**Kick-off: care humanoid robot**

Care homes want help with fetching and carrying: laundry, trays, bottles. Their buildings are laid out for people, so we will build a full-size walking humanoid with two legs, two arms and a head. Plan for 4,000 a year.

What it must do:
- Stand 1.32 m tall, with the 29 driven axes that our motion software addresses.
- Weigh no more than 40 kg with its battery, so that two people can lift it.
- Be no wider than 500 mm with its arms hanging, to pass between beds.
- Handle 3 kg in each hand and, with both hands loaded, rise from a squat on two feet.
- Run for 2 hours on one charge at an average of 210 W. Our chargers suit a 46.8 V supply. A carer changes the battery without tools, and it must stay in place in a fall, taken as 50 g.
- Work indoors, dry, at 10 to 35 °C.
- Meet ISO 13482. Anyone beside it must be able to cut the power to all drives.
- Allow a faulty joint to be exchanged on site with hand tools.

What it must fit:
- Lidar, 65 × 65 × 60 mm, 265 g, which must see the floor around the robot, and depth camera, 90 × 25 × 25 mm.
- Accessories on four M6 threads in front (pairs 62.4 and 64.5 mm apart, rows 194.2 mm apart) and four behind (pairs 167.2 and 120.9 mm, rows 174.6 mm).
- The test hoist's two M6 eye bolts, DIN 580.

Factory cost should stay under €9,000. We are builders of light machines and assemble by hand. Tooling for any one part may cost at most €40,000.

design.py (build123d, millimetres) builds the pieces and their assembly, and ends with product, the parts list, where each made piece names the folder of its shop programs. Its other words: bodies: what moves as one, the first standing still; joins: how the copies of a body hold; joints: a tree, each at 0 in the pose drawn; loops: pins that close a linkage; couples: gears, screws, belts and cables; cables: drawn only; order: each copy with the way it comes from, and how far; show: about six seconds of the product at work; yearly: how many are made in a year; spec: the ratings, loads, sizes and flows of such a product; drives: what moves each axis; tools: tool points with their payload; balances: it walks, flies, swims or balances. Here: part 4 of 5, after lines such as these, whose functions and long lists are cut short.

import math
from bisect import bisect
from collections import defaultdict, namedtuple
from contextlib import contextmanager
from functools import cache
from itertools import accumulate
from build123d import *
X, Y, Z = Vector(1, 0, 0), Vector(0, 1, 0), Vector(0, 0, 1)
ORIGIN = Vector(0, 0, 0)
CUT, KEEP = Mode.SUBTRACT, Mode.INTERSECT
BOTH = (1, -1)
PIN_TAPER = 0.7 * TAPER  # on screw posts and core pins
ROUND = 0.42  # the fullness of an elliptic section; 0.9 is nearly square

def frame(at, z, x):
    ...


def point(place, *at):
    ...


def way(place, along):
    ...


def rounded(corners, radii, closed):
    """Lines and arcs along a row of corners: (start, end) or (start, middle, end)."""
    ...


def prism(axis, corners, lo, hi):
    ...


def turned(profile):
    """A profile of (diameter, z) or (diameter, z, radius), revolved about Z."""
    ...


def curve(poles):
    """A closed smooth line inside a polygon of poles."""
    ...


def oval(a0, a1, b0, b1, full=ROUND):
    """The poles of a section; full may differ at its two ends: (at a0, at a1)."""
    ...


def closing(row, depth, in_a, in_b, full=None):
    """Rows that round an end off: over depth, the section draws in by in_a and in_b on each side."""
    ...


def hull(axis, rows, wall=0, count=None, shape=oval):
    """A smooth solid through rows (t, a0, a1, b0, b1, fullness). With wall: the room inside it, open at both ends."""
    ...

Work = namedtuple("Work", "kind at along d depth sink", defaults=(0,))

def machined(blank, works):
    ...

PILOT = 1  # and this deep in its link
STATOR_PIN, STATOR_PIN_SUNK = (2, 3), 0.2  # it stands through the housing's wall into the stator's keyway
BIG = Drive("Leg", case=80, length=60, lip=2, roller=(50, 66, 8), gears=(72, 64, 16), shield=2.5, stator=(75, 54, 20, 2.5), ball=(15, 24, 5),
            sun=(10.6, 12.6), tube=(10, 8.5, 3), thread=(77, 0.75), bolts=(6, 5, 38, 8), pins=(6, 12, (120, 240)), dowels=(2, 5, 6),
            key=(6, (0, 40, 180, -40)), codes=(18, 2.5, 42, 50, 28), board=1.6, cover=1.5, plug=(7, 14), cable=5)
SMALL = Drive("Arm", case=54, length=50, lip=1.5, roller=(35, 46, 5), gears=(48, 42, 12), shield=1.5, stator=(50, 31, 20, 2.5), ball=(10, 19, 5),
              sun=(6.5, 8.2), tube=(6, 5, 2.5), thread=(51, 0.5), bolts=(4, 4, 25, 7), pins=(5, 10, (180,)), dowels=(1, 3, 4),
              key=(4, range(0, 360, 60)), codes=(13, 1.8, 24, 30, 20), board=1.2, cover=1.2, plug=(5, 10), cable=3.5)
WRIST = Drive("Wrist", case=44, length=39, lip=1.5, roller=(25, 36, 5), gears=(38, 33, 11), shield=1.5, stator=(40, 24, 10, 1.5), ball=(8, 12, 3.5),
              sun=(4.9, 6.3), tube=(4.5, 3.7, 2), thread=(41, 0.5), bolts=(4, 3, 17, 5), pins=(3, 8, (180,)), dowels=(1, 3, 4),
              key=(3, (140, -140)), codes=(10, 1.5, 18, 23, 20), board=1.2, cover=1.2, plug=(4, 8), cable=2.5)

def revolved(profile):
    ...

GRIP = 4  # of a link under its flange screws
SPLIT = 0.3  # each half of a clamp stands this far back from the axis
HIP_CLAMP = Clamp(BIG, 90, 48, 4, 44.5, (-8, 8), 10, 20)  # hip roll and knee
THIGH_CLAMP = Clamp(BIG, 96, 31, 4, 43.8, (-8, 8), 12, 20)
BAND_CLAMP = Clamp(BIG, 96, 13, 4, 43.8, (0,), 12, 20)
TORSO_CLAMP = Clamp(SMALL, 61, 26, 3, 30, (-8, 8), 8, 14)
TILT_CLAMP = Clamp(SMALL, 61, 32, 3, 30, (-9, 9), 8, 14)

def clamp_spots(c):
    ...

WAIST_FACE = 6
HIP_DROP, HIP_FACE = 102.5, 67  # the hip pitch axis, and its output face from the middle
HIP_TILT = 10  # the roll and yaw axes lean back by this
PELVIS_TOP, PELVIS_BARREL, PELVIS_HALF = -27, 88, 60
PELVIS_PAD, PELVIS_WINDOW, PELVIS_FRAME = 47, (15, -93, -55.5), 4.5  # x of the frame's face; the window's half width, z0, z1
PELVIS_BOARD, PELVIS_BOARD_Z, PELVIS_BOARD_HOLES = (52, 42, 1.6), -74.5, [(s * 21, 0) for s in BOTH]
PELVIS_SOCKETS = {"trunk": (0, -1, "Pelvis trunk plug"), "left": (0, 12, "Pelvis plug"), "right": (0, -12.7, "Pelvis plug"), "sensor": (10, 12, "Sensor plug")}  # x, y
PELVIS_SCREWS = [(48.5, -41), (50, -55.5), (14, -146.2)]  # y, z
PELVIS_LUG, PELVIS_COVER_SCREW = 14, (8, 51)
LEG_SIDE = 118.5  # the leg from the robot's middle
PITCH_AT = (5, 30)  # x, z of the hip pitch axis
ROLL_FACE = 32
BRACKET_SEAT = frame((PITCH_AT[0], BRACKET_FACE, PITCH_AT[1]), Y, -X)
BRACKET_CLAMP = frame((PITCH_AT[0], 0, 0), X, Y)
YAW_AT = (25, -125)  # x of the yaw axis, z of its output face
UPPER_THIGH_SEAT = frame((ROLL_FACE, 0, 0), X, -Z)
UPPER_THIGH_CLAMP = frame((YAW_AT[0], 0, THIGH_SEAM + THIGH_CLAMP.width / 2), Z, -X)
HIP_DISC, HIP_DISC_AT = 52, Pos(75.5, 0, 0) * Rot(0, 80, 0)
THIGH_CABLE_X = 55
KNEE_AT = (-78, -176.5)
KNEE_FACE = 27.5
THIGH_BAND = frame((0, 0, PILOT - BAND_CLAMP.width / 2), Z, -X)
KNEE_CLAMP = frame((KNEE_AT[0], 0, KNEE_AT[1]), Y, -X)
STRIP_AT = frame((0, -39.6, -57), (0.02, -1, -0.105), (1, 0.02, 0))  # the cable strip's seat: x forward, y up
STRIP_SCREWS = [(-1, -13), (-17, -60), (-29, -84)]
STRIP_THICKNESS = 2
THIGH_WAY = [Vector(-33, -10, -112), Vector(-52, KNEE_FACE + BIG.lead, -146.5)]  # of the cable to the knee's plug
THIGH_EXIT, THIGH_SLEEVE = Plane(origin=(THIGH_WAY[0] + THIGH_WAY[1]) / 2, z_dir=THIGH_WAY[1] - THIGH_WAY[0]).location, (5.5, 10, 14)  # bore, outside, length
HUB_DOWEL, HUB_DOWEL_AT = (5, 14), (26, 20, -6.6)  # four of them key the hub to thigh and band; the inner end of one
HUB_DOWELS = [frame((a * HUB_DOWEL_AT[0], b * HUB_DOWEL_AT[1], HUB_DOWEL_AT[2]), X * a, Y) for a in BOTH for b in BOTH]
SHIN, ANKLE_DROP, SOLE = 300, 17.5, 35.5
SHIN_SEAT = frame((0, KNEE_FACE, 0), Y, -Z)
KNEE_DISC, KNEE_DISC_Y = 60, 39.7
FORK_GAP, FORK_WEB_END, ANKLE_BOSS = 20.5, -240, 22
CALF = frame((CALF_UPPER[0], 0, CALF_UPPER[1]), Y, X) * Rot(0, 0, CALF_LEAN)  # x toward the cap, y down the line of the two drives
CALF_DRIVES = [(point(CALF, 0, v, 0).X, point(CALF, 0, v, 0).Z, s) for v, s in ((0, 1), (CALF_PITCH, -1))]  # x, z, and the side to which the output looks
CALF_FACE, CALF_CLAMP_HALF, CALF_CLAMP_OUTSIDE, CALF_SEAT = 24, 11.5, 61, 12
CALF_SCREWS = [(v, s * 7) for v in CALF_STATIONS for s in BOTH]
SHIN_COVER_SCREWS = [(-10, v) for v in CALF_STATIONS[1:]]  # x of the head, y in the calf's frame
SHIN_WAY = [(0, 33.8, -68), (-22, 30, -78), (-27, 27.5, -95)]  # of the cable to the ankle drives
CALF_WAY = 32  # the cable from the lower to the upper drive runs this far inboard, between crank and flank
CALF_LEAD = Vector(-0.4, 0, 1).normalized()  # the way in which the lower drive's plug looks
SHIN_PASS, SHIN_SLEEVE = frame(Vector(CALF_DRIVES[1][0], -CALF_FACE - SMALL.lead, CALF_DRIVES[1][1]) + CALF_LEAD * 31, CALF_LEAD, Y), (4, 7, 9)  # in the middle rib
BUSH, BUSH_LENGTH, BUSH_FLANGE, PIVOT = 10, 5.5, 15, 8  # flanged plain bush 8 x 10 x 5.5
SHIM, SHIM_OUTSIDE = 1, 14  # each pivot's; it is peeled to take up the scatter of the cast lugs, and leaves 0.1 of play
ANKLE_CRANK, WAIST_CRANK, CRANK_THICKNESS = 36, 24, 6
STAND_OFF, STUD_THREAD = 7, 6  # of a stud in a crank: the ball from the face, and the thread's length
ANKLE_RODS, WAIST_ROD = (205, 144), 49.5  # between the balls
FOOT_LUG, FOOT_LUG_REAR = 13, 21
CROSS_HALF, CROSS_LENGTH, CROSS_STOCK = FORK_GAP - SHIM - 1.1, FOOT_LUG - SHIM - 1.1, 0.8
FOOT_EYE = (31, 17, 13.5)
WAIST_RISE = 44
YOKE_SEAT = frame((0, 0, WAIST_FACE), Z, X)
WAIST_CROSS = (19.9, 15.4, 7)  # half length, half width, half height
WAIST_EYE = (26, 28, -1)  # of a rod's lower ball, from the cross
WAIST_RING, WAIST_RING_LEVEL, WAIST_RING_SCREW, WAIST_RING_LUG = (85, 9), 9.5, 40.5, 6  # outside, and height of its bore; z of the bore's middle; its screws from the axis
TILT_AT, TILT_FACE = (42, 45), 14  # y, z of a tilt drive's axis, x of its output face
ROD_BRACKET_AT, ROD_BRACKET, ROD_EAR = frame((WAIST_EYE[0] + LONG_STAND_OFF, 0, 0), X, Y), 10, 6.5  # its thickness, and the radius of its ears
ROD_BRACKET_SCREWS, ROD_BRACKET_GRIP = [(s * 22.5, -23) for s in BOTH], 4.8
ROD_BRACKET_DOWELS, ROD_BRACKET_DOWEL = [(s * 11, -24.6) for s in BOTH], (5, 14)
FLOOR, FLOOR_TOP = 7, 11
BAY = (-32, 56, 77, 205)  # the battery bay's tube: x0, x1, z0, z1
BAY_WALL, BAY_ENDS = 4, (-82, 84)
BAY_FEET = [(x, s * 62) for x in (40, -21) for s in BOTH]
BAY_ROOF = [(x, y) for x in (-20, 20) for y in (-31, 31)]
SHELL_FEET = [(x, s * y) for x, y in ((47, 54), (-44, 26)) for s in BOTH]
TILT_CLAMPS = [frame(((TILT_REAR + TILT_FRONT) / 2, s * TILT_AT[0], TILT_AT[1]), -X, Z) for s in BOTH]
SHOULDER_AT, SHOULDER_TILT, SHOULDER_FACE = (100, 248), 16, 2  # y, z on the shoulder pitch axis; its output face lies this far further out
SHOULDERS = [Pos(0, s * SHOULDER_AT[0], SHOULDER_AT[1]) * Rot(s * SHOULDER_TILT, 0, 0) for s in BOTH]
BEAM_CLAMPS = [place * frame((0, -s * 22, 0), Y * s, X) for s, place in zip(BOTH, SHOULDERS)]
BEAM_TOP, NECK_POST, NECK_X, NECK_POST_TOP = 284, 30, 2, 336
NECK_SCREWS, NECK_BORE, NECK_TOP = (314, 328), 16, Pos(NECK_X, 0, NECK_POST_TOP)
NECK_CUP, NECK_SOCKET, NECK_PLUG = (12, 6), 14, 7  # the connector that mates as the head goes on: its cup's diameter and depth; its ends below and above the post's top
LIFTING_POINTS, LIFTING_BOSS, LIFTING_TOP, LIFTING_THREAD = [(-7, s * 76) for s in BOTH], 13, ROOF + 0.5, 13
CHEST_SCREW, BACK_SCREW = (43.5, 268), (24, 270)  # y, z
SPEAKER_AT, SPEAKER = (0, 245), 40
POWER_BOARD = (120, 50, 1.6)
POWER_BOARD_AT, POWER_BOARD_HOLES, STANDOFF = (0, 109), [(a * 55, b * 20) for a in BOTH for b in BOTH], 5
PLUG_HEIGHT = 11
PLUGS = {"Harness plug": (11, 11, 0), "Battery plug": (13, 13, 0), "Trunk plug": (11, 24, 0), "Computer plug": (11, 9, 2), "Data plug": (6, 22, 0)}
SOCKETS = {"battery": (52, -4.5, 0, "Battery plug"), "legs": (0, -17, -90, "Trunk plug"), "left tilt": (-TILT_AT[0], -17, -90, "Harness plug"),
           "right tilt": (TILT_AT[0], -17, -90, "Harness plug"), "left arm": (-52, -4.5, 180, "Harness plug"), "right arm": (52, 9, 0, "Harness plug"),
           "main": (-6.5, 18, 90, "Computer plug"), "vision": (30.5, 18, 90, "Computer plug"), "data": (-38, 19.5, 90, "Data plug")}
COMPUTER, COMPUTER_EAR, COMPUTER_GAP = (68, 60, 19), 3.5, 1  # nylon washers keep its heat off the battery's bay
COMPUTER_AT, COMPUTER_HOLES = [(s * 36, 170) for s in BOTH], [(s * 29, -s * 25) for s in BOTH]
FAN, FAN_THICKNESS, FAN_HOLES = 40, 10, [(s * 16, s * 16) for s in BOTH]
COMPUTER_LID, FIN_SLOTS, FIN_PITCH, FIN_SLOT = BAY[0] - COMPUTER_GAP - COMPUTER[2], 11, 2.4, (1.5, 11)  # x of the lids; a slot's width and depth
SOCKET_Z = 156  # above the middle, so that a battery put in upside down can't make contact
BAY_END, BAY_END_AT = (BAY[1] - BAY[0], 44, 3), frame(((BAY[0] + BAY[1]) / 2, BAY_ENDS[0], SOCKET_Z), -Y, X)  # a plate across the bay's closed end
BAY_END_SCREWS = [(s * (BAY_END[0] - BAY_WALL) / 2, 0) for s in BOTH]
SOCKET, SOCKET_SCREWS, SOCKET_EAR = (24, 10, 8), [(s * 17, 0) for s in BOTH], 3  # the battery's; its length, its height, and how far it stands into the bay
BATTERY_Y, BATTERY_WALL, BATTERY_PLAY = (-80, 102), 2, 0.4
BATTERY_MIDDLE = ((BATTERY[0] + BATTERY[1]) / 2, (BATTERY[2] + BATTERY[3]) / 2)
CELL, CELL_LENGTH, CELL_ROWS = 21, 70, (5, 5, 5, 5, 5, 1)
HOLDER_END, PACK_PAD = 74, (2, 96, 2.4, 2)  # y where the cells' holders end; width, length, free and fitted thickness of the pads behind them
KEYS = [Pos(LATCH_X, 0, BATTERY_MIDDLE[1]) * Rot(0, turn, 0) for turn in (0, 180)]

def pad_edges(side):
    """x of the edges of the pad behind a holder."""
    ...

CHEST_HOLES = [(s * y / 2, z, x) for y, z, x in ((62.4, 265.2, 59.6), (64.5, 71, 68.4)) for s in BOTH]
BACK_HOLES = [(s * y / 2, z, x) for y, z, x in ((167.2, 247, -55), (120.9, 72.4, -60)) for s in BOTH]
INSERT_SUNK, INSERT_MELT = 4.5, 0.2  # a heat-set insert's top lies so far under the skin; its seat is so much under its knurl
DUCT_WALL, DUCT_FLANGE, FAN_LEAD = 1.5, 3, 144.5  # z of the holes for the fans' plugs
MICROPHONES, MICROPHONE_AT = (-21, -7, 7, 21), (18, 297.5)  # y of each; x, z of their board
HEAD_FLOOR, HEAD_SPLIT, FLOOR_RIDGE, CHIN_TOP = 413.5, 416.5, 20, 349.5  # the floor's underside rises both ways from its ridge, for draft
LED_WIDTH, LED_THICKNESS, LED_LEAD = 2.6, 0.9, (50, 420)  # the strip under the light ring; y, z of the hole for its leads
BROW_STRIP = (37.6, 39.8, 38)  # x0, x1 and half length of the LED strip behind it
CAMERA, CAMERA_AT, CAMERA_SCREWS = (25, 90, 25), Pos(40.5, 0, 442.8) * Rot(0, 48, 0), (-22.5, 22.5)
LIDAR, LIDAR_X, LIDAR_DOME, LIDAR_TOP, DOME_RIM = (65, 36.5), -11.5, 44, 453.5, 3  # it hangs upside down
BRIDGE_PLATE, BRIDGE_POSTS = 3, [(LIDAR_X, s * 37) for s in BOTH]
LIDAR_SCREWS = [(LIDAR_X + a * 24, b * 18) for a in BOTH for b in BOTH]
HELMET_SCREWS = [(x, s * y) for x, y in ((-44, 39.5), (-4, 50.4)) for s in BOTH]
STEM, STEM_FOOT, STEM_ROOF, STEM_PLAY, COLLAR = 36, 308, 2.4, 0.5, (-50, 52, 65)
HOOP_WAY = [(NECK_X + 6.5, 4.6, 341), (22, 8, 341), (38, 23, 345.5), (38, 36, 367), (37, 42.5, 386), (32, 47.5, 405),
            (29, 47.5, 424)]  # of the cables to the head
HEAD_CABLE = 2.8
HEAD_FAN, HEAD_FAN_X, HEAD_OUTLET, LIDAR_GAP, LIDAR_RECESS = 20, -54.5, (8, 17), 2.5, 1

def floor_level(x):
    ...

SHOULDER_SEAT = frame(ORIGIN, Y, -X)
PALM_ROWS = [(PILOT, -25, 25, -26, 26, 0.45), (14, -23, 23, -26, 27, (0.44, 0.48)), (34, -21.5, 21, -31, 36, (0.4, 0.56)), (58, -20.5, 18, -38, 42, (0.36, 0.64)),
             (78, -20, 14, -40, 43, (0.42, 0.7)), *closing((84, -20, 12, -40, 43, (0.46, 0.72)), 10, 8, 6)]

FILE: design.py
FINGERS = [(21, [(62, -1, 28), (100, -10, 32), (118, -34, 31), (122, -60, 29)]),
           (21.5, [(62, -1, 10), (104, -8, 11.5), (124, -33, 11), (128, -61, 10)]),
           (21, [(62, -1, -8), (103, -7, -8.5), (122, -30, -9), (127, -57, -9)]),
           (19.5, [(62, -2, -25), (97, -6, -27.5), (115, -25, -28), (120, -48, -27)]),
           (24, [(30, -4, 12), (55, -14, 42), (79, -28, 52), (97, -42, 52)])]  # thickness, and the way of each; the thumb last
PALM_ROOM = [(38, -17.3, 17.3, -17.3, 17.3, ROUND), (60, -16.5, 14, -16.8, 16.8, ROUND), *closing((78, -15, 9, -16, 16, ROUND), 8, 7, 9)]
KNUCKLE_GUARD = [(-33, 63, 77, 4, 13, 0.6), (-28, 58, 83, 4, 16.5, 0.7), (2, 59, 87, 4, 20.5, 0.7), (31, 59, 85, 4, 17, 0.7),
                 (36, 64, 79, 4, 13, 0.6)]  # of the glove
BACK_PAD = [(-22, 39, 51, 4, 14, 0.7), (-17, 36, 54, 4, 20.5, 0.8), (2, 35, 55, 4, 23.5, 0.8), (20, 36, 54, 4, 21.5, 0.8), (25, 39, 51, 4, 16, 0.7)]
GUARD_GROOVES = [(-16, 17), (1.5, 18.5), (19, 17.3)]  # z, and y of the floor
FINGER_RIB, FINGER_RIB_HEIGHT = 7, 1.5
CORE_FLANGE, CORE_LENGTH, CORE_TIP, CORE_BORE, CORE_HOLE = 7, 40, 35, 31, 16  # the cup inside the rubber


def finger(thickness, path):
    line = Edge.make_spline([Vector(p) for p in path])
    tip = thickness * 0.45
    stations = [*((k / 7 * (line.length - tip), 1 - 0.015 * k) for k in range(8)),
                *((line.length - tip * (1 - math.sin(u)), 0.895 * math.cos(u)) for u in (0.4, 0.75, 1.05, 1.3))]
    sections = []
    for run, share in stations:
        t, r = run / line.length, thickness * share / 2
        plane = Plane(origin=line @ t, z_dir=line % t, x_dir=Z.cross(line % t).normalized())
        sections.append(curve([plane.from_local_coords((a, b, 0)) for a, b in oval(-r, r, -r, r, 0.52)]))
    return Solid.make_loft(sections)


def finger_rib(thickness, path):
    """The padded strip on a finger's back."""
    line = Edge.make_spline([Vector(p) for p in path])
    lift = lambda t: thickness * (1 - 0.115 * t) / 2 + FINGER_RIB_HEIGHT - FINGER_RIB / 2
    return finger(FINGER_RIB, [line @ t + Z.cross(line % t).normalized() * lift(t) for t in (0.42, 0.55, 0.68, 0.8)])


def hand_room(grow=0.0):
    cup = turned([(0, -40), (SMALL.head + grow, -40), (SMALL.head + grow, CORE_FLANGE), (CORE_TIP + grow, CORE_LENGTH + grow / 2), (0, CORE_LENGTH + grow / 2)])
    return (frame(ORIGIN, X, Y) * cup).fuse(hull("x", [(x + grow / 2, a0 - grow / 2, a1 + grow / 2, b0 - grow / 2, b1 + grow / 2, full) for x, a0, a1, b0, b1, full in PALM_ROOM]))


@cache
def make_hand():
    with BuildPart() as hand:
        add(hull("x", PALM_ROWS))
        for digit in FINGERS:
            add(finger(*digit))
        for digit in FINGERS[:4]:
            add(finger_rib(*digit))
        for pad in (KNUCKLE_GUARD, BACK_PAD):
            add(hull("z", pad))
        add([prism("x", [(y, z - 0.8), (y, z + 0.8), (y + 6, z + 3), (y + 6, z - 3)], 65, 95) for z, y in GUARD_GROOVES], mode=CUT)
        add(hand_room(0.1), mode=CUT)
    return hand.part


def hand_core_works():
    return [Work("tap through", Vector(*p, 0), Z, SMALL.bolt, CORE_FLANGE) for p in SMALL.bolt_places()]


def make_hand_core():
    return machined(revolved([(CORE_HOLE, 0), (SMALL.head, 0), (SMALL.head, CORE_FLANGE), (CORE_TIP, CORE_LENGTH), (CORE_BORE, CORE_LENGTH),
                              (CORE_BORE, CORE_FLANGE), (CORE_HOLE, CORE_FLANGE)]), hand_core_works())

# ---------------------------------------------------------------- Pose, ranges and ratings

POSE = {"left": {"shoulder pitch": 26.5, "shoulder roll": 14, "shoulder yaw": 17, "elbow": 46.5, "wrist roll": 5, "wrist pitch": 3, "wrist yaw": -4},
        "right": {"shoulder pitch": 19, "shoulder roll": 13.5, "shoulder yaw": 0, "elbow": 46, "wrist roll": 3, "wrist yaw": -4}}
# The waist's roll and pitch share one travel: the controller keeps |roll| / 45 + |pitch| / 30 at 1 or less, and the waist's stops lie outside that.
RANGES = {"hip pitch": (-154, 154), "hip roll": (-30, 170), "hip yaw": (-158, 158), "knee": (0, 165), "ankle pitch": (-50, 30),
          "ankle roll": (-15, 15), "waist yaw": (-155, 155), "waist roll": (-45, 45), "waist pitch": (-30, 30),
          "shoulder pitch": (-177, 153), "shoulder roll": (-91, 129), "shoulder yaw": (-150, 150), "elbow": (-60, 120), "wrist roll": (-113, 113),
          "wrist pitch": (-92.5, 92.5), "wrist yaw": (-92.5, 92.5)}
Rating = namedtuple("Rating", "drive gears ratio rated peak speed")  # N m and degrees a second, at the output; the two stages pass 94% of the motor's torque
LARGE, MEDIUM = Rating(BIG, "Knee", 22.5, 40, 120, 1150), Rating(BIG, "Hip", 14.3, 26, 83, 1830)
LIGHT, FINE = Rating(SMALL, "Arm", 16, 9, 25, 2100), Rating(WRIST, "Wrist", 25, 2.2, 5, 1260)
STRONG = Rating(SMALL, "Elbow", 25, 14, 25, 1340)  # for elbow and shoulder pitch; the driver holds its peak at that of LIGHT, for dowel and link
LEG_DROP = -point(Rot(0, -HIP_TILT, 0), YAW_AT[0] + KNEE_AT[0] - PITCH_AT[0], 0, YAW_AT[1] + KNEE_AT[1] - PITCH_AT[1]).Z
PELVIS = Rot(0, 0, -90) * Pos(0, 0, HIP_DROP + LEG_DROP + SHIN + ANKLE_DROP + SOLE)  # the robot faces -y
TORSO = PELVIS * Pos(0, 0, WAIST_RISE)
SIDES = {"left": 1, "right": -1}
TRUNK, LEAD = 7, 1.6  # the cable to both legs, and a sensor's lead
FAN_WIRE, FAN_PAIR = 1, (-0.7, 0.7)  # a fan's plus and minus lie side by side


# ---------------------------------------------------------------- Where each copy stands, and how it gets there

PLACES, BODIES = defaultdict(list), defaultdict(list, pelvis=[])
JOINS, JOINTS, COUPLES, LOOPS, DRIVES, CABLES, TOOLS, ORDER = [], [], [], [], [], [], [], []
BENCHES = [ORDER]
Unit = namedtuple("Unit", "group size place case out housing flange stator rotor plug back")


def listed(v):
    return [round(c, 4) for c in v]


def copy(piece, body, place):
    PLACES[piece].append(place)
    BODIES[body].append(name := f"{piece}-{len(PLACES[piece])}")
    return name

def step(names, come=None, travel=0):
    BENCHES[-1].append({"put": list(names), **({"from": listed(come), "travel": travel} if come else {})})


def slide(name, *moves):
    BENCHES[-1].append({"put": [name], "path": [listed(move) for move in moves]})


def fit(piece, body, place, come=None, travel=0):
    step([name := copy(piece, body, place)], come, travel)
    return name


@contextmanager
def bench(name):
    """What is fitted within is built aside, as a group."""
    BENCHES.append([])
    yield "@" + name
    ORDER.append({"group": name, "steps": BENCHES.pop()})


def join(a, b, how):
    JOINS.append([a, b, how])


def screws(piece, body, place, heads, out):
    """Screws with their heads at these points of a frame, and facing out. Those in metal go in with threadlocker."""
    out = way(place, out)
    step([copy(piece, body, Plane(origin=point(place, Vector(head)), z_dir=out).location) for head in heads], out,
         float(piece.rpartition("x")[2]) + 2)


def dowel(d, length, body, place, pressed_in):
    join(fit(f"Dowel {d:g}x{length:g}", body, place, way(place, Z), length + 2), pressed_in, "press")


def sided(k, place):
    """A frame of a left link, on the side k."""
    flip = lambda v: Vector(v.X, k * v.Y, v.Z)
    return frame(flip(place.position), flip(way(place, Z)), flip(way(place, X)))


def hinge(name, on, moves, place, axis, span=None, kind="hinge"):
    JOINTS.append({"name": name, "type": kind, "on": on, "moves": moves, "at": listed(place.position), "axis": listed(way(place, axis)),
                   **({"range": span} if span else {})})


def axis_of(side, name, on, moves, place, axis):
    """Lists a main axis, and gives the frame of the link that it moves."""
    angle, along = POSE.get(side, {}).get(name, 0), axis * (SIDES.get(side, 1) if axis != Y else 1)
    hinge(f"{side} {name}".strip(), on, moves, place, along, [end - angle for end in RANGES[name]])
    return place * Location((0, 0, 0), along, angle)


def drive(joint, rating, place, case, out, lead, key, second="through plug"):
    """Builds a drive aside. All of one rating are alike until they get their key pin, in the hole that brings the plug nearest to its cable.
    place: its output face; lead, key: the ways in which its cable and its key pin look; second: what is in its second socket."""
    d, spin, rear = rating.drive, f"{joint} rotor", way(place, -Z)
    piece = lambda part, body, where=place: copy(f"{d.name} {part}", body, where)
    put = lambda part, body, where=place: fit(f"{d.name} {part}", body, where, rear, d.length)
    clockings = [frame(place.position, -rear, key or lead) * Rot(0, 0, -angle) for angle in d.key_angles]
    keyed, hole = max(zip(clockings, d.key_places()), key=lambda pair: way(pair[0], X).dot(lead))
    with bench(f"{joint} drive") as group:
        housing = fit(f"{d.name} housing", case, keyed)
        step([race := piece("output bearing outer", case), hub := piece("output bearing inner", out)], rear, d.length)
        put("ring nut", case)
        flange = fit(f"{d.name} flange", out, place, -rear, 15)
        step(gears := [copy(f"{rating.gears} gear {part}", body, where)
                       for part, body, where in (("ring", case, keyed), ("carrier", out, place), ("sun", spin, place))], rear, d.length)
        for where in d.dowel_places():
            dowel(d.dowel, d.dowel_length, case, keyed * where, housing)
        tube, shaft, shield = put("cable tube", out), put("rotor shaft", spin), put("end shield", case)
        dowel(*STATOR_PIN, case, keyed * d.stator_pin_place(), housing)
        for k in (1, 2):
            level = place * Pos(0, 0, d.ball_top - k * d.ball_width)
            step([outer := piece("rotor bearing outer", case, level), inner := piece("rotor bearing inner", spin, level)], rear, d.length)
            JOINS.extend([[outer, shield, "glue"], [inner, shaft, "glue"]])
        rotor, stator = put("rotor", spin), put("stator", case, keyed)
        step(codes := [piece("rotor encoder ring", spin), piece("output encoder ring", out)], rear, d.length)
        board = put("driver", case, keyed * Pos(0, 0, d.board_top) * Rot(180, 0, 0) * Rot(0, 0, -90))
        plugs = [put(part, case, keyed) for part in ("plug", second)]
        put("rear cover", case, keyed)
        if key:
            dowel(d.key, d.key_length, case, keyed * hole, housing)
    # Plug and socket are one piece, and only the socket is soldered
    JOINS.extend([[race, housing, "press"], [flange, hub, "press"], [gears[0], housing, "glue"], [gears[1], flange, "glue"],
                  [gears[2], shaft, "press"], [tube, flange, "press"], [shield, housing, "glue"],
                  [rotor, shaft, "glue"], [stator, housing, "glue"], [codes[0], rotor, "glue"], [codes[1], tube, "glue"], [board, stator, "solder"],
                  *([plug, board, "solder"] for plug in plugs)])
    hinge(spin, case, spin, place, Z)
    main = next(j for j in JOINTS if j["name"] == joint)
    sense = round(Vector(main["axis"]).dot(-rear)) * (1 if main["moves"] == out else -1)
    COUPLES.append({"follows": spin, "drive": joint, "ratio": sense * rating.ratio, "between": [gears[2], gears[1]], "unit": True})
    return Unit(group, d, place, case, out, housing, flange, stator, rotor, *(point(keyed, s * d.plug_outer, 0, d.lead) for s in BOTH))


def driven(joint, unit, rating, gain=1.0, **more):
    """gain: of the cranks and rods of ankle and waist. It is that of mid-range, and changes toward the ends"""
    DRIVES.append({"joint": joint, "by": [unit.stator, unit.rotor], "rated": round(rating.rated * gain, 1), "peak": round(rating.peak * gain),
                   "speed": round(rating.speed / gain), "brake": False, **more})
    return unit


def main_drive(joint, rating, place, case, out, lead, key, second="through plug"):
    return driven(joint, drive(joint, rating, place, case, out, lead, key, second), rating)


def pin(unit):
    d = unit.size
    for p in d.pin_places():
        dowel(d.pin, d.pin_length, unit.out, unit.place * Pos(*p, GRIP - d.pin_length), unit.flange)


def bolt_on(unit, grip=GRIP, piece=None, pinned=False):
    """The pins go in through the link before its screws, unless the flange has them already."""
    d = unit.size
    if not pinned:
        pin(unit)
    screws(piece or f"Screw M{d.bolt}x{12 if d is BIG else 10}", unit.out, unit.place, [(*p, grip) for p in d.bolt_places()], Z)


def clamp(piece, c, body, place, link, held):
    cap = fit(piece, body, place, way(place, X), c.outside / 2)
    screws(f"Screw M{c.screw}x{c.length}", body, place, [(c.seat, *p) for p in clamp_spots(c)], X)
    JOINS.extend([[held, link, "clamp"], [held, cap, "clamp"]])


def glued(piece, body, place, to, come, travel=10):
    join(name := fit(piece, body, place, come, travel), to, "glue")
    return name


def cable(d, *corners):
    """A cable along corners (body, point), bent at three diameters."""
    run = []
    points = [p for _, p in corners]
    for k, (body, here) in enumerate(corners):
        back, on = (here - points[k - 1]).normalized() if k else None, (points[k + 1] - here).normalized() if k < len(corners) - 1 else None
        if back is None or on is None or back.get_angle(on) < 0.5:
            stops = [(here, back or on)]
        else:
            start, middle, end = rounded(points[k - 1:k + 2], [0, 3.05 * d, 0], False)[1]
            stops = [(start, back), (middle, (back + on).normalized()), (end, on)]
        run += [[body, listed(p), listed(v)] for p, v in stops]
    CABLES.append({"d": d, "finish": "black rubber", "through": run})


def along(body, place, k, *points):
    return [(body, point(place, x, k * y, z)) for x, y, z in points]


def through(unit):
    """Where a cable through a drive's tube ends in its plug's hood. Its crimped contacts are threaded through bare, and then click into the plug."""
    return unit.case, point(unit.place, 0, 0, unit.size.hood)


def plug(unit):
    return unit.case, unit.plug


def pivots(body, place, cross_halves, axis):
    screws_at = [Plane(origin=point(place, axis * s * cross_halves), z_dir=way(place, axis * s)).location for s in BOTH]
    for where in screws_at:
        fit("Pivot screw", body, where, way(where, Z), 15)


def shims(body, link, place, start, axis, outward=1):
    for s in BOTH:
        where = Plane(origin=point(place, axis * s * start), z_dir=way(place, axis * s * outward)).location
        glued("Shim", body, where, link, way(where, Z), 3)


def bushes(body, link, place, start, axis, inward=1):
    """A draw bolt pulls each into its bore."""
    for s in BOTH:
        where = Plane(origin=point(place, axis * s * start), z_dir=way(place, axis * s * inward)).location
        join(fit("Bush", body, where, way(where, -Z), BUSH_LENGTH + 1), link, "press")


def crank_turn(place, throw, level, ball, length, near):
    """The frame of a crank about place's Z in which its rod reaches the ball; near: the way that it roughly points."""
    local = point(place.inverse(), ball)
    flat = math.hypot(local.X, local.Y)
    swing = math.degrees(math.acos((throw ** 2 + flat ** 2 + (local.Z - level) ** 2 - length ** 2) / (2 * throw * flat)))
    return max((place * Rot(0, 0, math.degrees(math.atan2(local.Y, local.X)) + s * swing) for s in BOTH), key=lambda turn: way(turn, X).dot(near))


def leverage(joint, axis, crank, top, foot):
    """The torque that a pair of rods makes about a joint's axis, for each unit of torque in their drives."""
    arm = lambda place, along: abs((top - place.position).cross(foot - top).dot(way(place, along)))
    return 2 * arm(joint, axis) / arm(crank, Z)


def crank_drive(name, piece, place, case, lead, key, last):
    hinge(name, case, name, place, Z)
    unit = drive(name, LIGHT, place, case, name, lead, key, "terminator" if last else "through plug")
    with bench(f"{name} set") as group:
        step([unit.group])
        fit(piece, name, place, way(place, Z), 10)
        bolt_on(unit, CRANK_THICKNESS - PILOT, "Countersunk screw M4x12")
    return unit._replace(group=group)


def push_rod(name, piece, length, crank, top, lower_body, foot, out, studs=(1, 1)):
    """A rod between two ball studs, whose balls look out (1) or the other way (-1)."""
    run = (foot - top).normalized()
    face = (out - run * out.dot(run)).normalized()
    with bench(name) as group:
        fit(piece, name, frame(top, run, face))
        for stud, body, at, inward, s in (("Ball stud", crank, top, run, studs[0]), ("Long ball stud", lower_body, foot, -run, studs[1])):
            step([copy("Rod eye", name, frame(at, face, inward)), copy(stud, body, Plane(origin=at, z_dir=out * s).location)], -inward, 15)
    hinge(name, crank, name, frame(top, run, face), Z, kind="ball")
    LOOPS.append({"between": [name, lower_body], "type": "ball", "at": listed(foot), "axis": listed(out)})
    return group


def build_pelvis():
    forward = way(PELVIS, X)
    waist = axis_of("", "waist yaw", "pelvis", "waist yoke", PELVIS, Z)
    units, hips = [main_drive("waist yaw", MEDIUM, waist * YOKE_SEAT, "pelvis", "waist yoke", forward, -forward, "feed plug")], {}
    for side, k in SIDES.items():
        hip = axis_of(side, "hip pitch", "pelvis", f"{side} hip", PELVIS * Pos(0, 0, -HIP_DROP), Y) * Rot(0, -HIP_TILT, 0) * Pos(-PITCH_AT[0],
            k * LEG_SIDE, -PITCH_AT[1])
        units.append(main_drive(f"{side} hip pitch", MEDIUM, hip * sided(k, BRACKET_SEAT), "pelvis", f"{side} hip", forward * k, -forward))
        hips[side] = hip, units[-1]
    rear = PELVIS * Rot(0, 0, 180)
    halves = [fit("Pelvis half", "pelvis", rear)]
    for unit in units:
        step([unit.group], forward, 90)
    halves.append(fit("Pelvis half", "pelvis", PELVIS, forward, 60))
    JOINS.extend([unit.housing, half, "clamp"] for unit in units for half in halves)
    glued("Inertial sensor", "pelvis", PELVIS * frame((PELVIS_PAD, 0, -HIP_DROP - 1.5), X, Y), halves[1], forward)
    for place in (PELVIS, rear):
        screws("Screw M5x25", "pelvis", place, [(PELVIS_LUG, -y, z) for y, z in PELVIS_SCREWS], X)
    face = PELVIS * frame((-PELVIS_PAD - COMPUTER_GAP, 0, PELVIS_BOARD_Z), X, Y)  # the board's inner one
    sockets = {name: face * Pos(x, y, 0) * Rot(0, 0, 90) for name, (x, y, _) in PELVIS_SOCKETS.items()}
    with bench("pelvis board") as group:
        board = fit("Pelvis board", "pelvis", face * Pos(0, 0, -PELVIS_BOARD[2]))
        step(plugs := [copy(PELVIS_SOCKETS[name][2], "pelvis", place) for name, place in sockets.items()], forward, 10)
    JOINS.extend([name, board, "solder"] for name in plugs)  # only the socket is soldered, its plug pulls out
    step([copy("Insulating washer", "pelvis", face * Pos(*p)) for p in PELVIS_BOARD_HOLES], -forward, 10)
    step([group], -forward, 20)
    screws("Button screw M3x8", "pelvis", face, [(*p, -PELVIS_BOARD[2]) for p in PELVIS_BOARD_HOLES], -Z)
    for place in (PELVIS, rear):
        fit("Pelvis cover", "pelvis", place, way(place, X), 70)
        screws("Button screw M3x8", "pelvis", place, [(PELVIS_COVER_SCREW[0], s * PELVIS_COVER_SCREW[1], PELVIS_TOP) for s in BOTH], Z)
    # The waist drive is fed at its second socket, and the left leg hangs on its first.
    out = {name: ("pelvis", point(place, 0, 0, PLUG_HEIGHT)) for name, place in sockets.items()}
    inside = lambda *points: along("pelvis", PELVIS, 1, *points)
    level, inner, (y, _, _) = WAIST_FACE + BIG.lead, HIP_FACE + BIG.lead, PELVIS_SOCKETS["sensor"]
    cable(LEAD, out["sensor"], *inside((-20, y, -58.5), (20, y, -58.5), (50, 6, -64), (50, 0, 8.5 - HIP_DROP)))
    cable(BIG.cable, out["left"], ("pelvis", units[0].back))
    cable(BIG.cable, ("pelvis", units[0].plug + way(PELVIS, Y) * 3), *inside((28, 3, level), (28, inner, -HIP_DROP)), plug(hips["left"][1]))
    cable(BIG.cable, out["right"], *inside((-20, -inner, -HIP_DROP)), plug(hips["right"][1]))
    return units[0], [*inside((0, 0, PELVIS_BOARD_Z + PELVIS_SOCKETS["trunk"][1])), out["trunk"]], hips


def build_shin(side, k, shin):
    body, cross_body, foot_body = f"{side} shin", f"{side} ankle cross", f"{side} foot"
    ankle = axis_of(side, "ankle pitch", body, cross_body, shin * Pos(0, 0, -SHIN), Y)
    foot = axis_of(side, "ankle roll", cross_body, foot_body, ankle * Pos(0, 0, -ANKLE_DROP), X)
    calf, units, rods = shin * CALF, [], []
    for (x, z, s), length, level, lead in zip(CALF_DRIVES, ANKLE_RODS, ("upper", "lower"), (Vector(-0.3, 0, -1), CALF_LEAD)):
        ball, out, height = point(foot, FOOT_EYE[0], k * s * FOOT_EYE[1], FOOT_EYE[2]), way(shin, Y * k * s), -PILOT - STAND_OFF
        place = crank_turn(shin * frame((x, k * s * CALF_FACE, z), Y * k * s, X), ANKLE_CRANK, height, ball, length, way(shin, X))
        units.append(crank_drive(f"{side} {level} crank", "Ankle crank", place, body, way(shin, lead.normalized()), way(calf, -X), s > 0))
        rods.append((f"{side} {level} rod", f"{level.capitalize()} ankle rod", length, f"{side} {level} crank", point(place, ANKLE_CRANK, 0, height),
                     foot_body, ball, out))
    driven(f"{side} ankle pitch", units[0], LIGHT, 2 * FOOT_EYE[0] / ANKLE_CRANK, **{"with": f"{side} ankle roll"})
    driven(f"{side} ankle roll", units[1], LIGHT, 2 * FOOT_EYE[1] / ANKLE_CRANK, **{"with": f"{side} ankle pitch"})
    with bench(cross_body) as cross_group:
        cross = fit("Ankle cross", cross_body, foot)
        bushes(cross_body, cross, foot, CROSS_LENGTH + 1, X, -1)
        shims(cross_body, cross, ankle, CROSS_HALF, Y)
    rod_groups = [push_rod(*entry, studs=(-1, 1)) for entry in rods]
    with bench(foot_body) as foot_group:  # on a jig that holds foot and drives as they lie in the shin
        plate = fit("Foot plate", foot_body, foot)
        shims(foot_body, plate, foot, FOOT_LUG, X, -1)
        step([cross_group], Z, 40)
        fit("Roll screw", foot_body, foot * frame((FOOT_LUG, 0, 0), -X, Y), way(foot, -X), 45)
        for group, entry in zip(rod_groups, rods):
            step([group], entry[-1], 20)
        sole = glued("Sole", foot_body, foot * Pos(0, 0, -SOLE), plate, -Z)
        glued("Shoe", foot_body, foot, sole, Z, 300)
        for unit, entry in zip(units, rods):
            step([unit.group], entry[-1], 70)
    with bench(body) as group:
        frame_ = fit(f"{side.capitalize()} shin", body, shin)
        glued("Shin sleeve", body, shin * sided(k, SHIN_PASS), frame_, way(shin, -CALF_LEAD), 12)
        bushes(body, frame_, ankle, FORK_GAP - 1, Y)
        step([foot_group], way(calf, X), 130)
        pivots(cross_body, ankle, CROSS_HALF, Y)
        cap = fit("Calf cap", body, shin * CALF, way(calf, X), 70)
        screws("Screw M4x20", body, calf, [(CALF_SEAT, *p) for p in CALF_SCREWS], X)
        glued("Ankle guard", body, shin, frame_, way(shin, X), 25)
    JOINS.extend([unit.housing, holder, "clamp"] for unit in units for holder in (frame_, cap))
    return group, frame_, units


def build_leg(side, hip, pitch):
    k, name = SIDES[side], side.capitalize()
    hip_body, upper_body, lower_body, shin_body = (f"{side} {link}" for link in ("hip", "upper thigh", "lower thigh", "shin"))
    upper = axis_of(side, "hip roll", hip_body, upper_body, hip, X)
    lower = axis_of(side, "hip yaw", upper_body, lower_body, upper * Pos(YAW_AT[0], 0, YAW_AT[1]), Z)
    shin = axis_of(side, "knee", lower_body, shin_body, lower * Pos(KNEE_AT[0], 0, KNEE_AT[1]) * Rot(0, HIP_TILT, 0), Y)
    outward = way(hip, Y * k)
    roll_lead, knee_lead = Vector(0, -45.5 * k, PITCH_AT[1]).normalized(), Vector(26, 0, 30).normalized()
    roll = main_drive(f"{side} hip roll", LARGE, upper * UPPER_THIGH_SEAT, hip_body, upper_body, way(hip, roll_lead), -outward)
    yaw = main_drive(f"{side} hip yaw", MEDIUM, lower * Rot(180, 0, 0), upper_body, lower_body, way(upper, X), way(upper, X))
    knee = main_drive(f"{side} knee", LARGE, shin * sided(k, SHIN_SEAT), lower_body, shin_body, way(lower, knee_lead), way(lower, X))
    shin_group, shin_frame, calf = build_shin(side, k, shin)
    with bench(f"{side} hip yaw set") as yaw_group:
        step([yaw.group])
        hub = fit("Thigh hub", lower_body, lower, way(lower, -Z), 20)
        bolt_on(yaw)
        for where in HUB_DOWELS:
            dowel(*HUB_DOWEL, lower_body, lower * where, hub)

    pin(pitch)
    bracket = fit(f"{name} hip bracket", hip_body, hip, outward, 30)
    bolt_on(pitch, pinned=True)
    step([roll.group], outward, 60)
    clamp("Hip clamp cap", HIP_CLAMP, hip_body, hip * sided(k, BRACKET_CLAMP), bracket, roll.housing)
    glued("Drum cap", hip_body, frame(roll.place.position, way(hip, X), way(hip, roll_lead)), roll.housing, way(hip, -X), 25)
    thigh = fit("Upper thigh", upper_body, upper, way(upper, X), 40)
    bolt_on(roll)
    glued("Hip disc", upper_body, upper * HIP_DISC_AT, thigh, way(upper * HIP_DISC_AT, Z))
    step([yaw_group], way(upper, -X), 90)
    clamp("Thigh clamp cap", THIGH_CLAMP, upper_body, upper * UPPER_THIGH_CLAMP, thigh, yaw.housing)
    thigh = fit(f"{name} lower thigh", lower_body, lower, way(lower, X), 110)
    clamp("Thigh band cap", BAND_CLAMP, lower_body, lower * THIGH_BAND, thigh, hub)
    glued("Thigh sleeve", lower_body, lower * sided(k, THIGH_EXIT), thigh, way(lower * sided(k, THIGH_EXIT), Z), 30)
    step([knee.group], way(lower, -X), 60)
    clamp("Knee clamp cap", HIP_CLAMP, lower_body, lower * KNEE_CLAMP, thigh, knee.housing)
    strip = lower * sided(k, STRIP_AT)
    fit(f"{name} thigh strip", lower_body, strip, way(strip, Z), 15)
    screws("Countersunk screw M2.5x8", lower_body, strip, [(x, k * y, STRIP_THICKNESS) for x, y in STRIP_SCREWS], Z)
    glued("Drum cap", lower_body, frame(knee.place.position, outward, way(lower, knee_lead)), knee.housing, -outward, 25)
    slide(shin_group, outward * (PILOT + 1), way(shin, Vector(0, 0, -70)))
    bolt_on(knee)
    glued("Knee disc", shin_body, shin * sided(k, SHIN_SEAT * Pos(0, 0, KNEE_DISC_Y - KNEE_FACE)), shin_frame, outward)
    fit("Shin cover", shin_body, shin * CALF, way(shin * CALF, X), 70)
    screws("Tapping screw 2.9x32", shin_body, shin * CALF, [(x, v, 0) for x, v in SHIN_COVER_SCREWS], -X)

    rear, top = ROLL_FACE + BIG.lead, YAW_AT[1] - BIG.lead
    cable(BIG.cable, through(pitch), *along(hip_body, hip, k, (PITCH_AT[0], -45.5, PITCH_AT[1]), (rear, -45.5, PITCH_AT[1])), plug(roll))
    cable(BIG.cable, through(roll), *along(upper_body, upper, k, (THIGH_CABLE_X, 0, 0), (THIGH_CABLE_X, 0, top)), plug(yaw))
    cable(BIG.cable, through(yaw), *along(lower_body, lower, k, (0, 0, -40), *THIGH_WAY), plug(knee))
    (x0, z0, _), (x1, z1, _) = CALF_DRIVES
    lead = -CALF_FACE - SMALL.lead
    cable(SMALL.cable, through(knee), *along(shin_body, shin, k, (0, SHIN_WAY[0][1], 0), *SHIN_WAY, point(SHIN_PASS, 0, 0, 12)), plug(calf[1]))
    cable(SMALL.cable, through(calf[1]), *along(shin_body, shin, k, (x1, -CALF_WAY, z1), (x0 - 9, -CALF_WAY, z0 - 30), (x0 - 6, -lead, z0 - 20)), plug(calf[0]))

def build_torso(yaw, trunk):
    forward, rear = way(TORSO, X), way(TORSO, -X)
    axis_of("", "waist roll", "waist yoke", "waist cross", TORSO, X)
    axis_of("", "waist pitch", "waist cross", "torso", TORSO, Y)
    tilts, rods, shoulders = [], [], {}
    for (side, k), place in zip(SIDES.items(), SHOULDERS):
        ball, height = point(TORSO, WAIST_EYE[0], k * WAIST_EYE[1], WAIST_EYE[2]), CRANK_THICKNESS - PILOT + STAND_OFF
        crank = crank_turn(TORSO * frame((TILT_FACE, k * TILT_AT[0], TILT_AT[1]), X, Y), WAIST_CRANK, height, ball, WAIST_ROD, way(TORSO, -Y * k))
        top = point(crank, WAIST_CRANK, 0, height)
        tilts.append(crank_drive(f"{side} waist crank", "Waist crank", crank, "torso", Z, -Z, True))
        rods.append(push_rod(f"{side} waist rod", "Waist rod", WAIST_ROD, f"{side} waist crank", top, "waist yoke", ball, forward, (1, -1)))
        shoulder = axis_of(side, "shoulder pitch", "torso", f"{side} shoulder", TORSO * place * Pos(0, k * SHOULDER_FACE, 0), Y)
        shoulders[side] = shoulder, main_drive(f"{side} shoulder pitch", STRONG, shoulder * sided(k, SHOULDER_SEAT), "torso", f"{side} shoulder",
                                               rear, rear)
    driven("waist pitch", tilts[0], LIGHT, leverage(TORSO, Y, crank, top, ball), **{"with": "waist roll"})
    driven("waist roll", tilts[1], LIGHT, leverage(TORSO, X, crank, top, ball), **{"with": "waist pitch"})
    with bench("torso base") as base_group:
        base = fit("Torso base", "torso", TORSO)
        bushes("torso", base, TORSO, WAIST_CROSS[1] + SHIM + 0.1, Y)
    with bench("battery") as battery:
        case = fit("Battery case", "torso", TORSO)
        glued("Cell pack", "torso", TORSO, case, way(TORSO, Y), 170)
        for place in KEYS:
            glued("Release key", "torso", TORSO * place, case, way(TORSO, Y), 12)
        face = copy("Battery face", "torso", TORSO)
        with bench("battery face") as face_group:
            step([face])
            glued("Battery panel", "torso", TORSO, face, way(TORSO, -Y), 35)
            for s in BOTH:
                glued("Pack pad", "torso", TORSO * frame((sum(pad_edges(s)) / 2, HOLDER_END + PACK_PAD[3], BATTERY_MIDDLE[1]), -Y, X), face, way(TORSO, -Y))
        step([face_group], way(TORSO, Y), 30)
        join(face, case, "glue")
    with bench("sensors") as sensors:
        fit("Sensor bridge", "torso", TORSO)
        fit("Depth camera", "torso", TORSO * CAMERA_AT, way(TORSO * CAMERA_AT, X), 20)
        screws("Button screw M3x6", "torso", TORSO * CAMERA_AT, [(-CAMERA[0] / 2 - BRIDGE_PLATE - 0.5, y, 0) for y in CAMERA_SCREWS], -X)
        fit("Lidar", "torso", TORSO, -Z, 45)
        screws("Button screw M3x6", "torso", TORSO, [(*p, LIDAR_TOP + BRIDGE_PLATE) for p in LIDAR_SCREWS], Z)
    with bench("head") as head:
        hoop = fit("Face frame", "torso", TORSO)
        step([sensors], Z, 30)
        screws("Button screw M3x8", "torso", TORSO, [(*p, floor_level(p[0])) for p in BRIDGE_POSTS], -Z)
        glued("LED strip", "torso", TORSO, hoop, forward, 20)
        glued("Head fan", "torso", TORSO * Pos(HEAD_FAN_X, 0, HEAD_SPLIT), hoop, Z, 45)
        glued("Neck plug", "torso", TORSO * NECK_TOP, hoop, -Z, 40)
        fit("Helmet", "torso", TORSO, Z, 60)
        screws("Tapping screw 2.9x13", "torso", TORSO, [(*p, floor_level(p[0])) for p in HELMET_SCREWS], -Z)
        mask = glued("Face", "torso", TORSO, hoop, forward, 30)
        glued("Brow light", "torso", TORSO, mask, forward, 30)
        strip = glued("LED ring", "torso", TORSO, mask, forward, 30)
        glued("Light ring", "torso", TORSO, strip, forward, 30)

    with bench("waist yoke") as yoke_group:
        yoke = fit("Waist yoke", "waist yoke", PELVIS)
        bushes("waist yoke", yoke, TORSO, WAIST_CROSS[0] + SHIM + 0.1, X)
        halves = [PELVIS * Rot(0, 0, s * 90) * Pos(0, 0, WAIST_RING_LEVEL) for s in BOTH]
        for place in halves:
            join(fit("Waist ring half", "waist yoke", place, way(place, X), 45), yoke, "clamp")
        for place in halves:
            screws("Screw M3x12", "waist yoke", place, [(WAIST_RING_LUG, -WAIST_RING_SCREW, 0)], X)
    with bench("waist cross") as cross_group:
        cross = fit("Waist cross", "waist cross", TORSO)
        glued("Waist liner", "waist cross", TORSO * Pos(0, 0, WAIST_CROSS[2]), cross, Z, 16)
        for half, axis in zip(WAIST_CROSS, (X, Y)):
            shims("waist cross", cross, TORSO, half, axis)

    step([yoke_group], Z, 20)
    bolt_on(yaw)
    step([cross_group], Z, 30)
    pivots("waist cross", TORSO, WAIST_CROSS[0], X)
    step([base_group], Z, 40)
    pivots("waist cross", TORSO, WAIST_CROSS[1], Y)
    for unit, group in zip(tilts, rods):
        step([unit.group], Z, 70)
        slide(group, forward * 7, Z * 80)
    bracket = TORSO * ROD_BRACKET_AT
    fit("Rod bracket", "waist yoke", bracket, forward, 30)
    for p in ROD_BRACKET_DOWELS:
        dowel(*ROD_BRACKET_DOWEL, "waist yoke", bracket * Pos(*p, -ROD_BRACKET_DOWEL[1] / 2), yoke)
    screws("Screw M5x16", "waist yoke", bracket, [(*p, ROD_BRACKET_GRIP) for p in ROD_BRACKET_SCREWS], Z)
    bridge = fit("Tilt bridge", "torso", TORSO, Z, 35)
    for unit, place in zip(tilts, TILT_CLAMPS):
        screws(f"Screw M{TILT_CLAMP.screw}x{TILT_CLAMP.length}", "torso", TORSO * place, [(TILT_CLAMP.seat, *p) for p in clamp_spots(TILT_CLAMP)], X)
        JOINS.extend([unit.housing, holder, "clamp"] for holder in (base, bridge))
    bay = fit("Battery bay", "torso", TORSO, Z, 20)
    screws("Countersunk screw M4x12", "torso", TORSO, [(*p, BAY[2] + BAY_WALL) for p in BAY_FEET], Z)
    beam = fit("Shoulder beam", "torso", TORSO, Z, 20)
    screws("Screw M4x10", "torso", TORSO, [(*p, BAY[3] + 6) for p in BAY_ROOF], Z)
    for (_, unit), place in zip(shoulders.values(), BEAM_CLAMPS):
        step([unit.group], forward, 60)
        clamp("Torso clamp cap", TORSO_CLAMP, "torso", TORSO * place, beam, unit.housing)
    glued("Speaker", "torso", TORSO * frame((-SPLIT, *SPEAKER_AT), X, Y), beam, forward, 20)
    glued("Inertial sensor", "torso", TORSO * Pos(15, 0, BAY[3] + 6), beam, forward, 30)
    end = TORSO * BAY_END_AT
    glued("Battery guide", "torso", TORSO, bay, way(end, Z), 30)
    fit("Bay end", "torso", end, way(end, Z), 10)
    screws("Countersunk screw M2.5x8", "torso", end, [(*p, BAY_END[2]) for p in BAY_END_SCREWS], Z)
    fit("Battery socket", "torso", end, way(end, Z), 20)
    screws("Screw M3x6", "torso", end, [(*p, BAY_END[2] + SOCKET_EAR) for p in SOCKET_SCREWS], Z)
    wall = lambda y, z, off=0: TORSO * frame((BAY[0] - off, y, z), -X, -Y)
    step([copy("Board spacer", "torso", wall(*POWER_BOARD_AT) * Pos(*p)) for p in POWER_BOARD_HOLES], rear, 10)
    fit("Power board", "torso", wall(*POWER_BOARD_AT, STANDOFF), rear, 10)
    screws("Screw M3x10", "torso", wall(*POWER_BOARD_AT, STANDOFF), [(*p, POWER_BOARD[2]) for p in POWER_BOARD_HOLES], Z)
    board = wall(*POWER_BOARD_AT, STANDOFF + POWER_BOARD[2])
    sockets = {name: board * Pos(x, y, 0) * Rot(0, 0, turn) for name, (x, y, turn, _) in SOCKETS.items()}
    step(plugs := [copy(SOCKETS[name][3], "torso", place) for name, place in sockets.items()], rear, 10)
    JOINS.extend([name, "Power board-1", "solder"] for name in plugs)  # only the socket is soldered, its plug pulls out
    for piece, at in zip(("Main computer", "Vision computer"), COMPUTER_AT):
        step([copy("Insulating washer", "torso", wall(*at) * Pos(*p)) for p in COMPUTER_HOLES], rear, 10)
        fit(piece, "torso", wall(*at, COMPUTER_GAP), rear, 10)
        screws("Screw M3x8", "torso", wall(*at, COMPUTER_GAP), [(*p, COMPUTER_EAR) for p in COMPUTER_HOLES], Z)
    with bench("air duct") as group:
        channel = fit("Air duct", "torso", TORSO)
        glued("Duct gasket", "torso", TORSO, channel, rear, 30)
    step([group], rear, 90)
    for at in COMPUTER_AT:
        fit("Fan", "torso", fan := wall(*at, BAY[0] - COMPUTER_LID + DUCT_WALL), rear, 20)
        screws("Button screw M3x16", "torso", fan, [(*p, FAN_THICKNESS) for p in FAN_HOLES], Z)
    glued("Microphone array", "torso", TORSO, beam, forward, 20)
    glued("Neck socket", "torso", TORSO * NECK_TOP, beam, Z, 20)
    for piece, s in (("Chest", 1), ("Back", -1)):
        with bench(piece.lower()) as group:
            shell = fit(piece, "torso", TORSO)
            for y, z, x in CHEST_HOLES if s > 0 else BACK_HOLES:
                join(fit("Insert M6", "torso", TORSO * frame((x - s * INSERT_SUNK, y, z), X * s, Y), rear, 15), shell, "press")  # knurled, and melted in
        step([group], forward * s, 110)
        screws("Tapping screw 2.9x9.5", "torso", TORSO, [(x, y, FLOOR) for x, y in SHELL_FEET if x * s > 0], -Z)
        if s > 0:
            screws("Tapping screw 2.9x19", "torso", TORSO, [(-10, t * CHEST_SCREW[0], CHEST_SCREW[1]) for t in BOTH], -X)
        else:
            screws("Screw M3x12", "torso", TORSO, [(-14, t * BACK_SCREW[0], BACK_SCREW[1]) for t in BOTH], -X)
    for p in LIFTING_POINTS:
        glued("Label", "torso", TORSO * Pos(*p, LIFTING_TOP), beam, Z)
    collar = fit("Neck", "torso", TORSO, Z, 70)
    step([head], Z, 50)
    join(collar, hoop, "glue")
    screws("Screw M3x10", "torso", TORSO, [(NECK_X - STEM / 2 - PIN_TAPER * (z - STEM_FOOT), 0, z) for z in NECK_SCREWS], -X)
    step([battery], way(TORSO, Y), 200)
    join(case, bay, "snap")

    out = {name: ("torso", point(place, PLUGS[SOCKETS[name][3]][0] / 2, 0, PLUG_HEIGHT / 2)) for name, place in sockets.items()}
    x, top = BAY[0] - STANDOFF - POWER_BOARD[2] - PLUG_HEIGHT / 2, COMPUTER_AT[0][1] + COMPUTER[1] / 2
    inside = lambda *points, k=1: along("torso", TORSO, k, *points)
    a, b = BATTERY_MIDDLE
    level = POWER_BOARD_AT[1] + SOCKETS["battery"][1]
    cable(6, *inside((a, -88.5, SOCKET_Z - SOCKET[1] / 2), (a, -88.5, level), (x, -86, level)), out["battery"])
    cable(4, out["data"], *inside((x, -SOCKETS["data"][0], top - COMPUTER[1])))
    cable(LEAD, *inside((a - CELL_LENGTH / 2 + 2, HOLDER_END - 5, b), (a - 26, HOLDER_END - 5, b), (a - 26, BATTERY_Y[1] - 5, b)))
    cable(TRUNK, out["legs"], *inside((x, 0, 54), (0, 0, 54), (0, 0, 24)), *along("waist cross", TORSO, 1, (0, 0, 0)),
          *along("waist yoke", TORSO, 1, (0, 0, -30)), *trunk)
    for (side, k), tilt, computer in zip(SIDES.items(), tilts, ("main", "vision")):
        pitch = shoulders[side][1]
        _, y, z = point(TORSO.inverse(), pitch.plug)
        cable(SMALL.cable, out[f"{side} tilt"], *inside((x, TILT_AT[0], 76), (TILT_FACE + SMALL.lead, TILT_AT[0], 62), k=k), plug(tilt))
        cable(SMALL.cable, out[f"{side} arm"], *inside((x, 76, POWER_BOARD_AT[1] + SOCKETS[f"{side} arm"][1]), (x, 76, 205), (x + 6, k * y, z), k=k),
              plug(pitch))
        cable(4, out[computer], *inside((x, max(abs(SOCKETS[computer][0]), 14), top - COMPUTER[1]), k=k))
        for off in FAN_PAIR:
            cable(FAN_WIRE, *inside((-59, 36 + off, 150), (-59, 36 + off, FAN_LEAD), (COMPUTER_LID, 36 + off, FAN_LEAD), k=k))
    cable(3, *inside((-47, 20, top), (-47, 20, 212), (-47, -20, 212), (-47, -20, top)))
    cable(2, *inside((-40, 8, top), (-40, 8, SPEAKER_AT[1]), (-13.3, 8, SPEAKER_AT[1])))
    cable(LEAD, *inside((-36, 14, top), (-36, 14, 215), (-20, 0, 215), (5, 0, 215)))
    for y in (0.75, -0.75):  # supply pair and data pair
        cable(1.4, *inside((-40, 28 + 2 * y, top), (-40, 28 + 2 * y, 240), (-34, y, 272), (7, y, 272), (7, y, MICROPHONE_AT[1]),
                           (MICROPHONE_AT[0], y, MICROPHONE_AT[1])))
    for k, start, end in ((1, -30, [(10, 44, 437), (4, LIDAR[0] / 2, 437)]), (-1, 40, [(15, 42, 440), (28.6, 36, 450.7)])):
        cable(HEAD_CABLE, *inside((-40, start, top), (-40, start, 240), (-28, 4.5, 272), (NECK_X, 4.5, 272), (NECK_X, 4.5, NECK_POST_TOP - NECK_SOCKET), k=k))
        cable(HEAD_CABLE, *inside(*HOOP_WAY, *end, k=k))
    for off in FAN_PAIR:
        cable(FAN_WIRE, *inside((-20, LIDAR[0] / 2, 444 + off), (-24, 37, 442 + off), (-42, 32, 438 + off), (-52, 20, 428 + off),
                                (HEAD_FAN_X, HEAD_FAN / 2, 423 + off)))
    for off in (0, 1.5):  # plus and minus of the LED strip
        cable(1.2, *inside((4, LIDAR[0] / 2, 430 + off), (12, 38 + off, 428 + off), (24, 36.5 + off, 419.5), (32, 35.5 + off, 417.5),
                           (BROW_STRIP[0], 35.5 + off, 417.5)))
    for off in (-0.55, 0.55):  # and from its end to the LED ring
        cable(1, *inside((38.4, BROW_STRIP[2], 417.6 + off), (38.4, 42, 418 + off), (39.5, LED_LEAD[0], LED_LEAD[1] + off), (45.2 + 0.5 * off, LED_LEAD[0], LED_LEAD[1] + off)))
    return shoulders
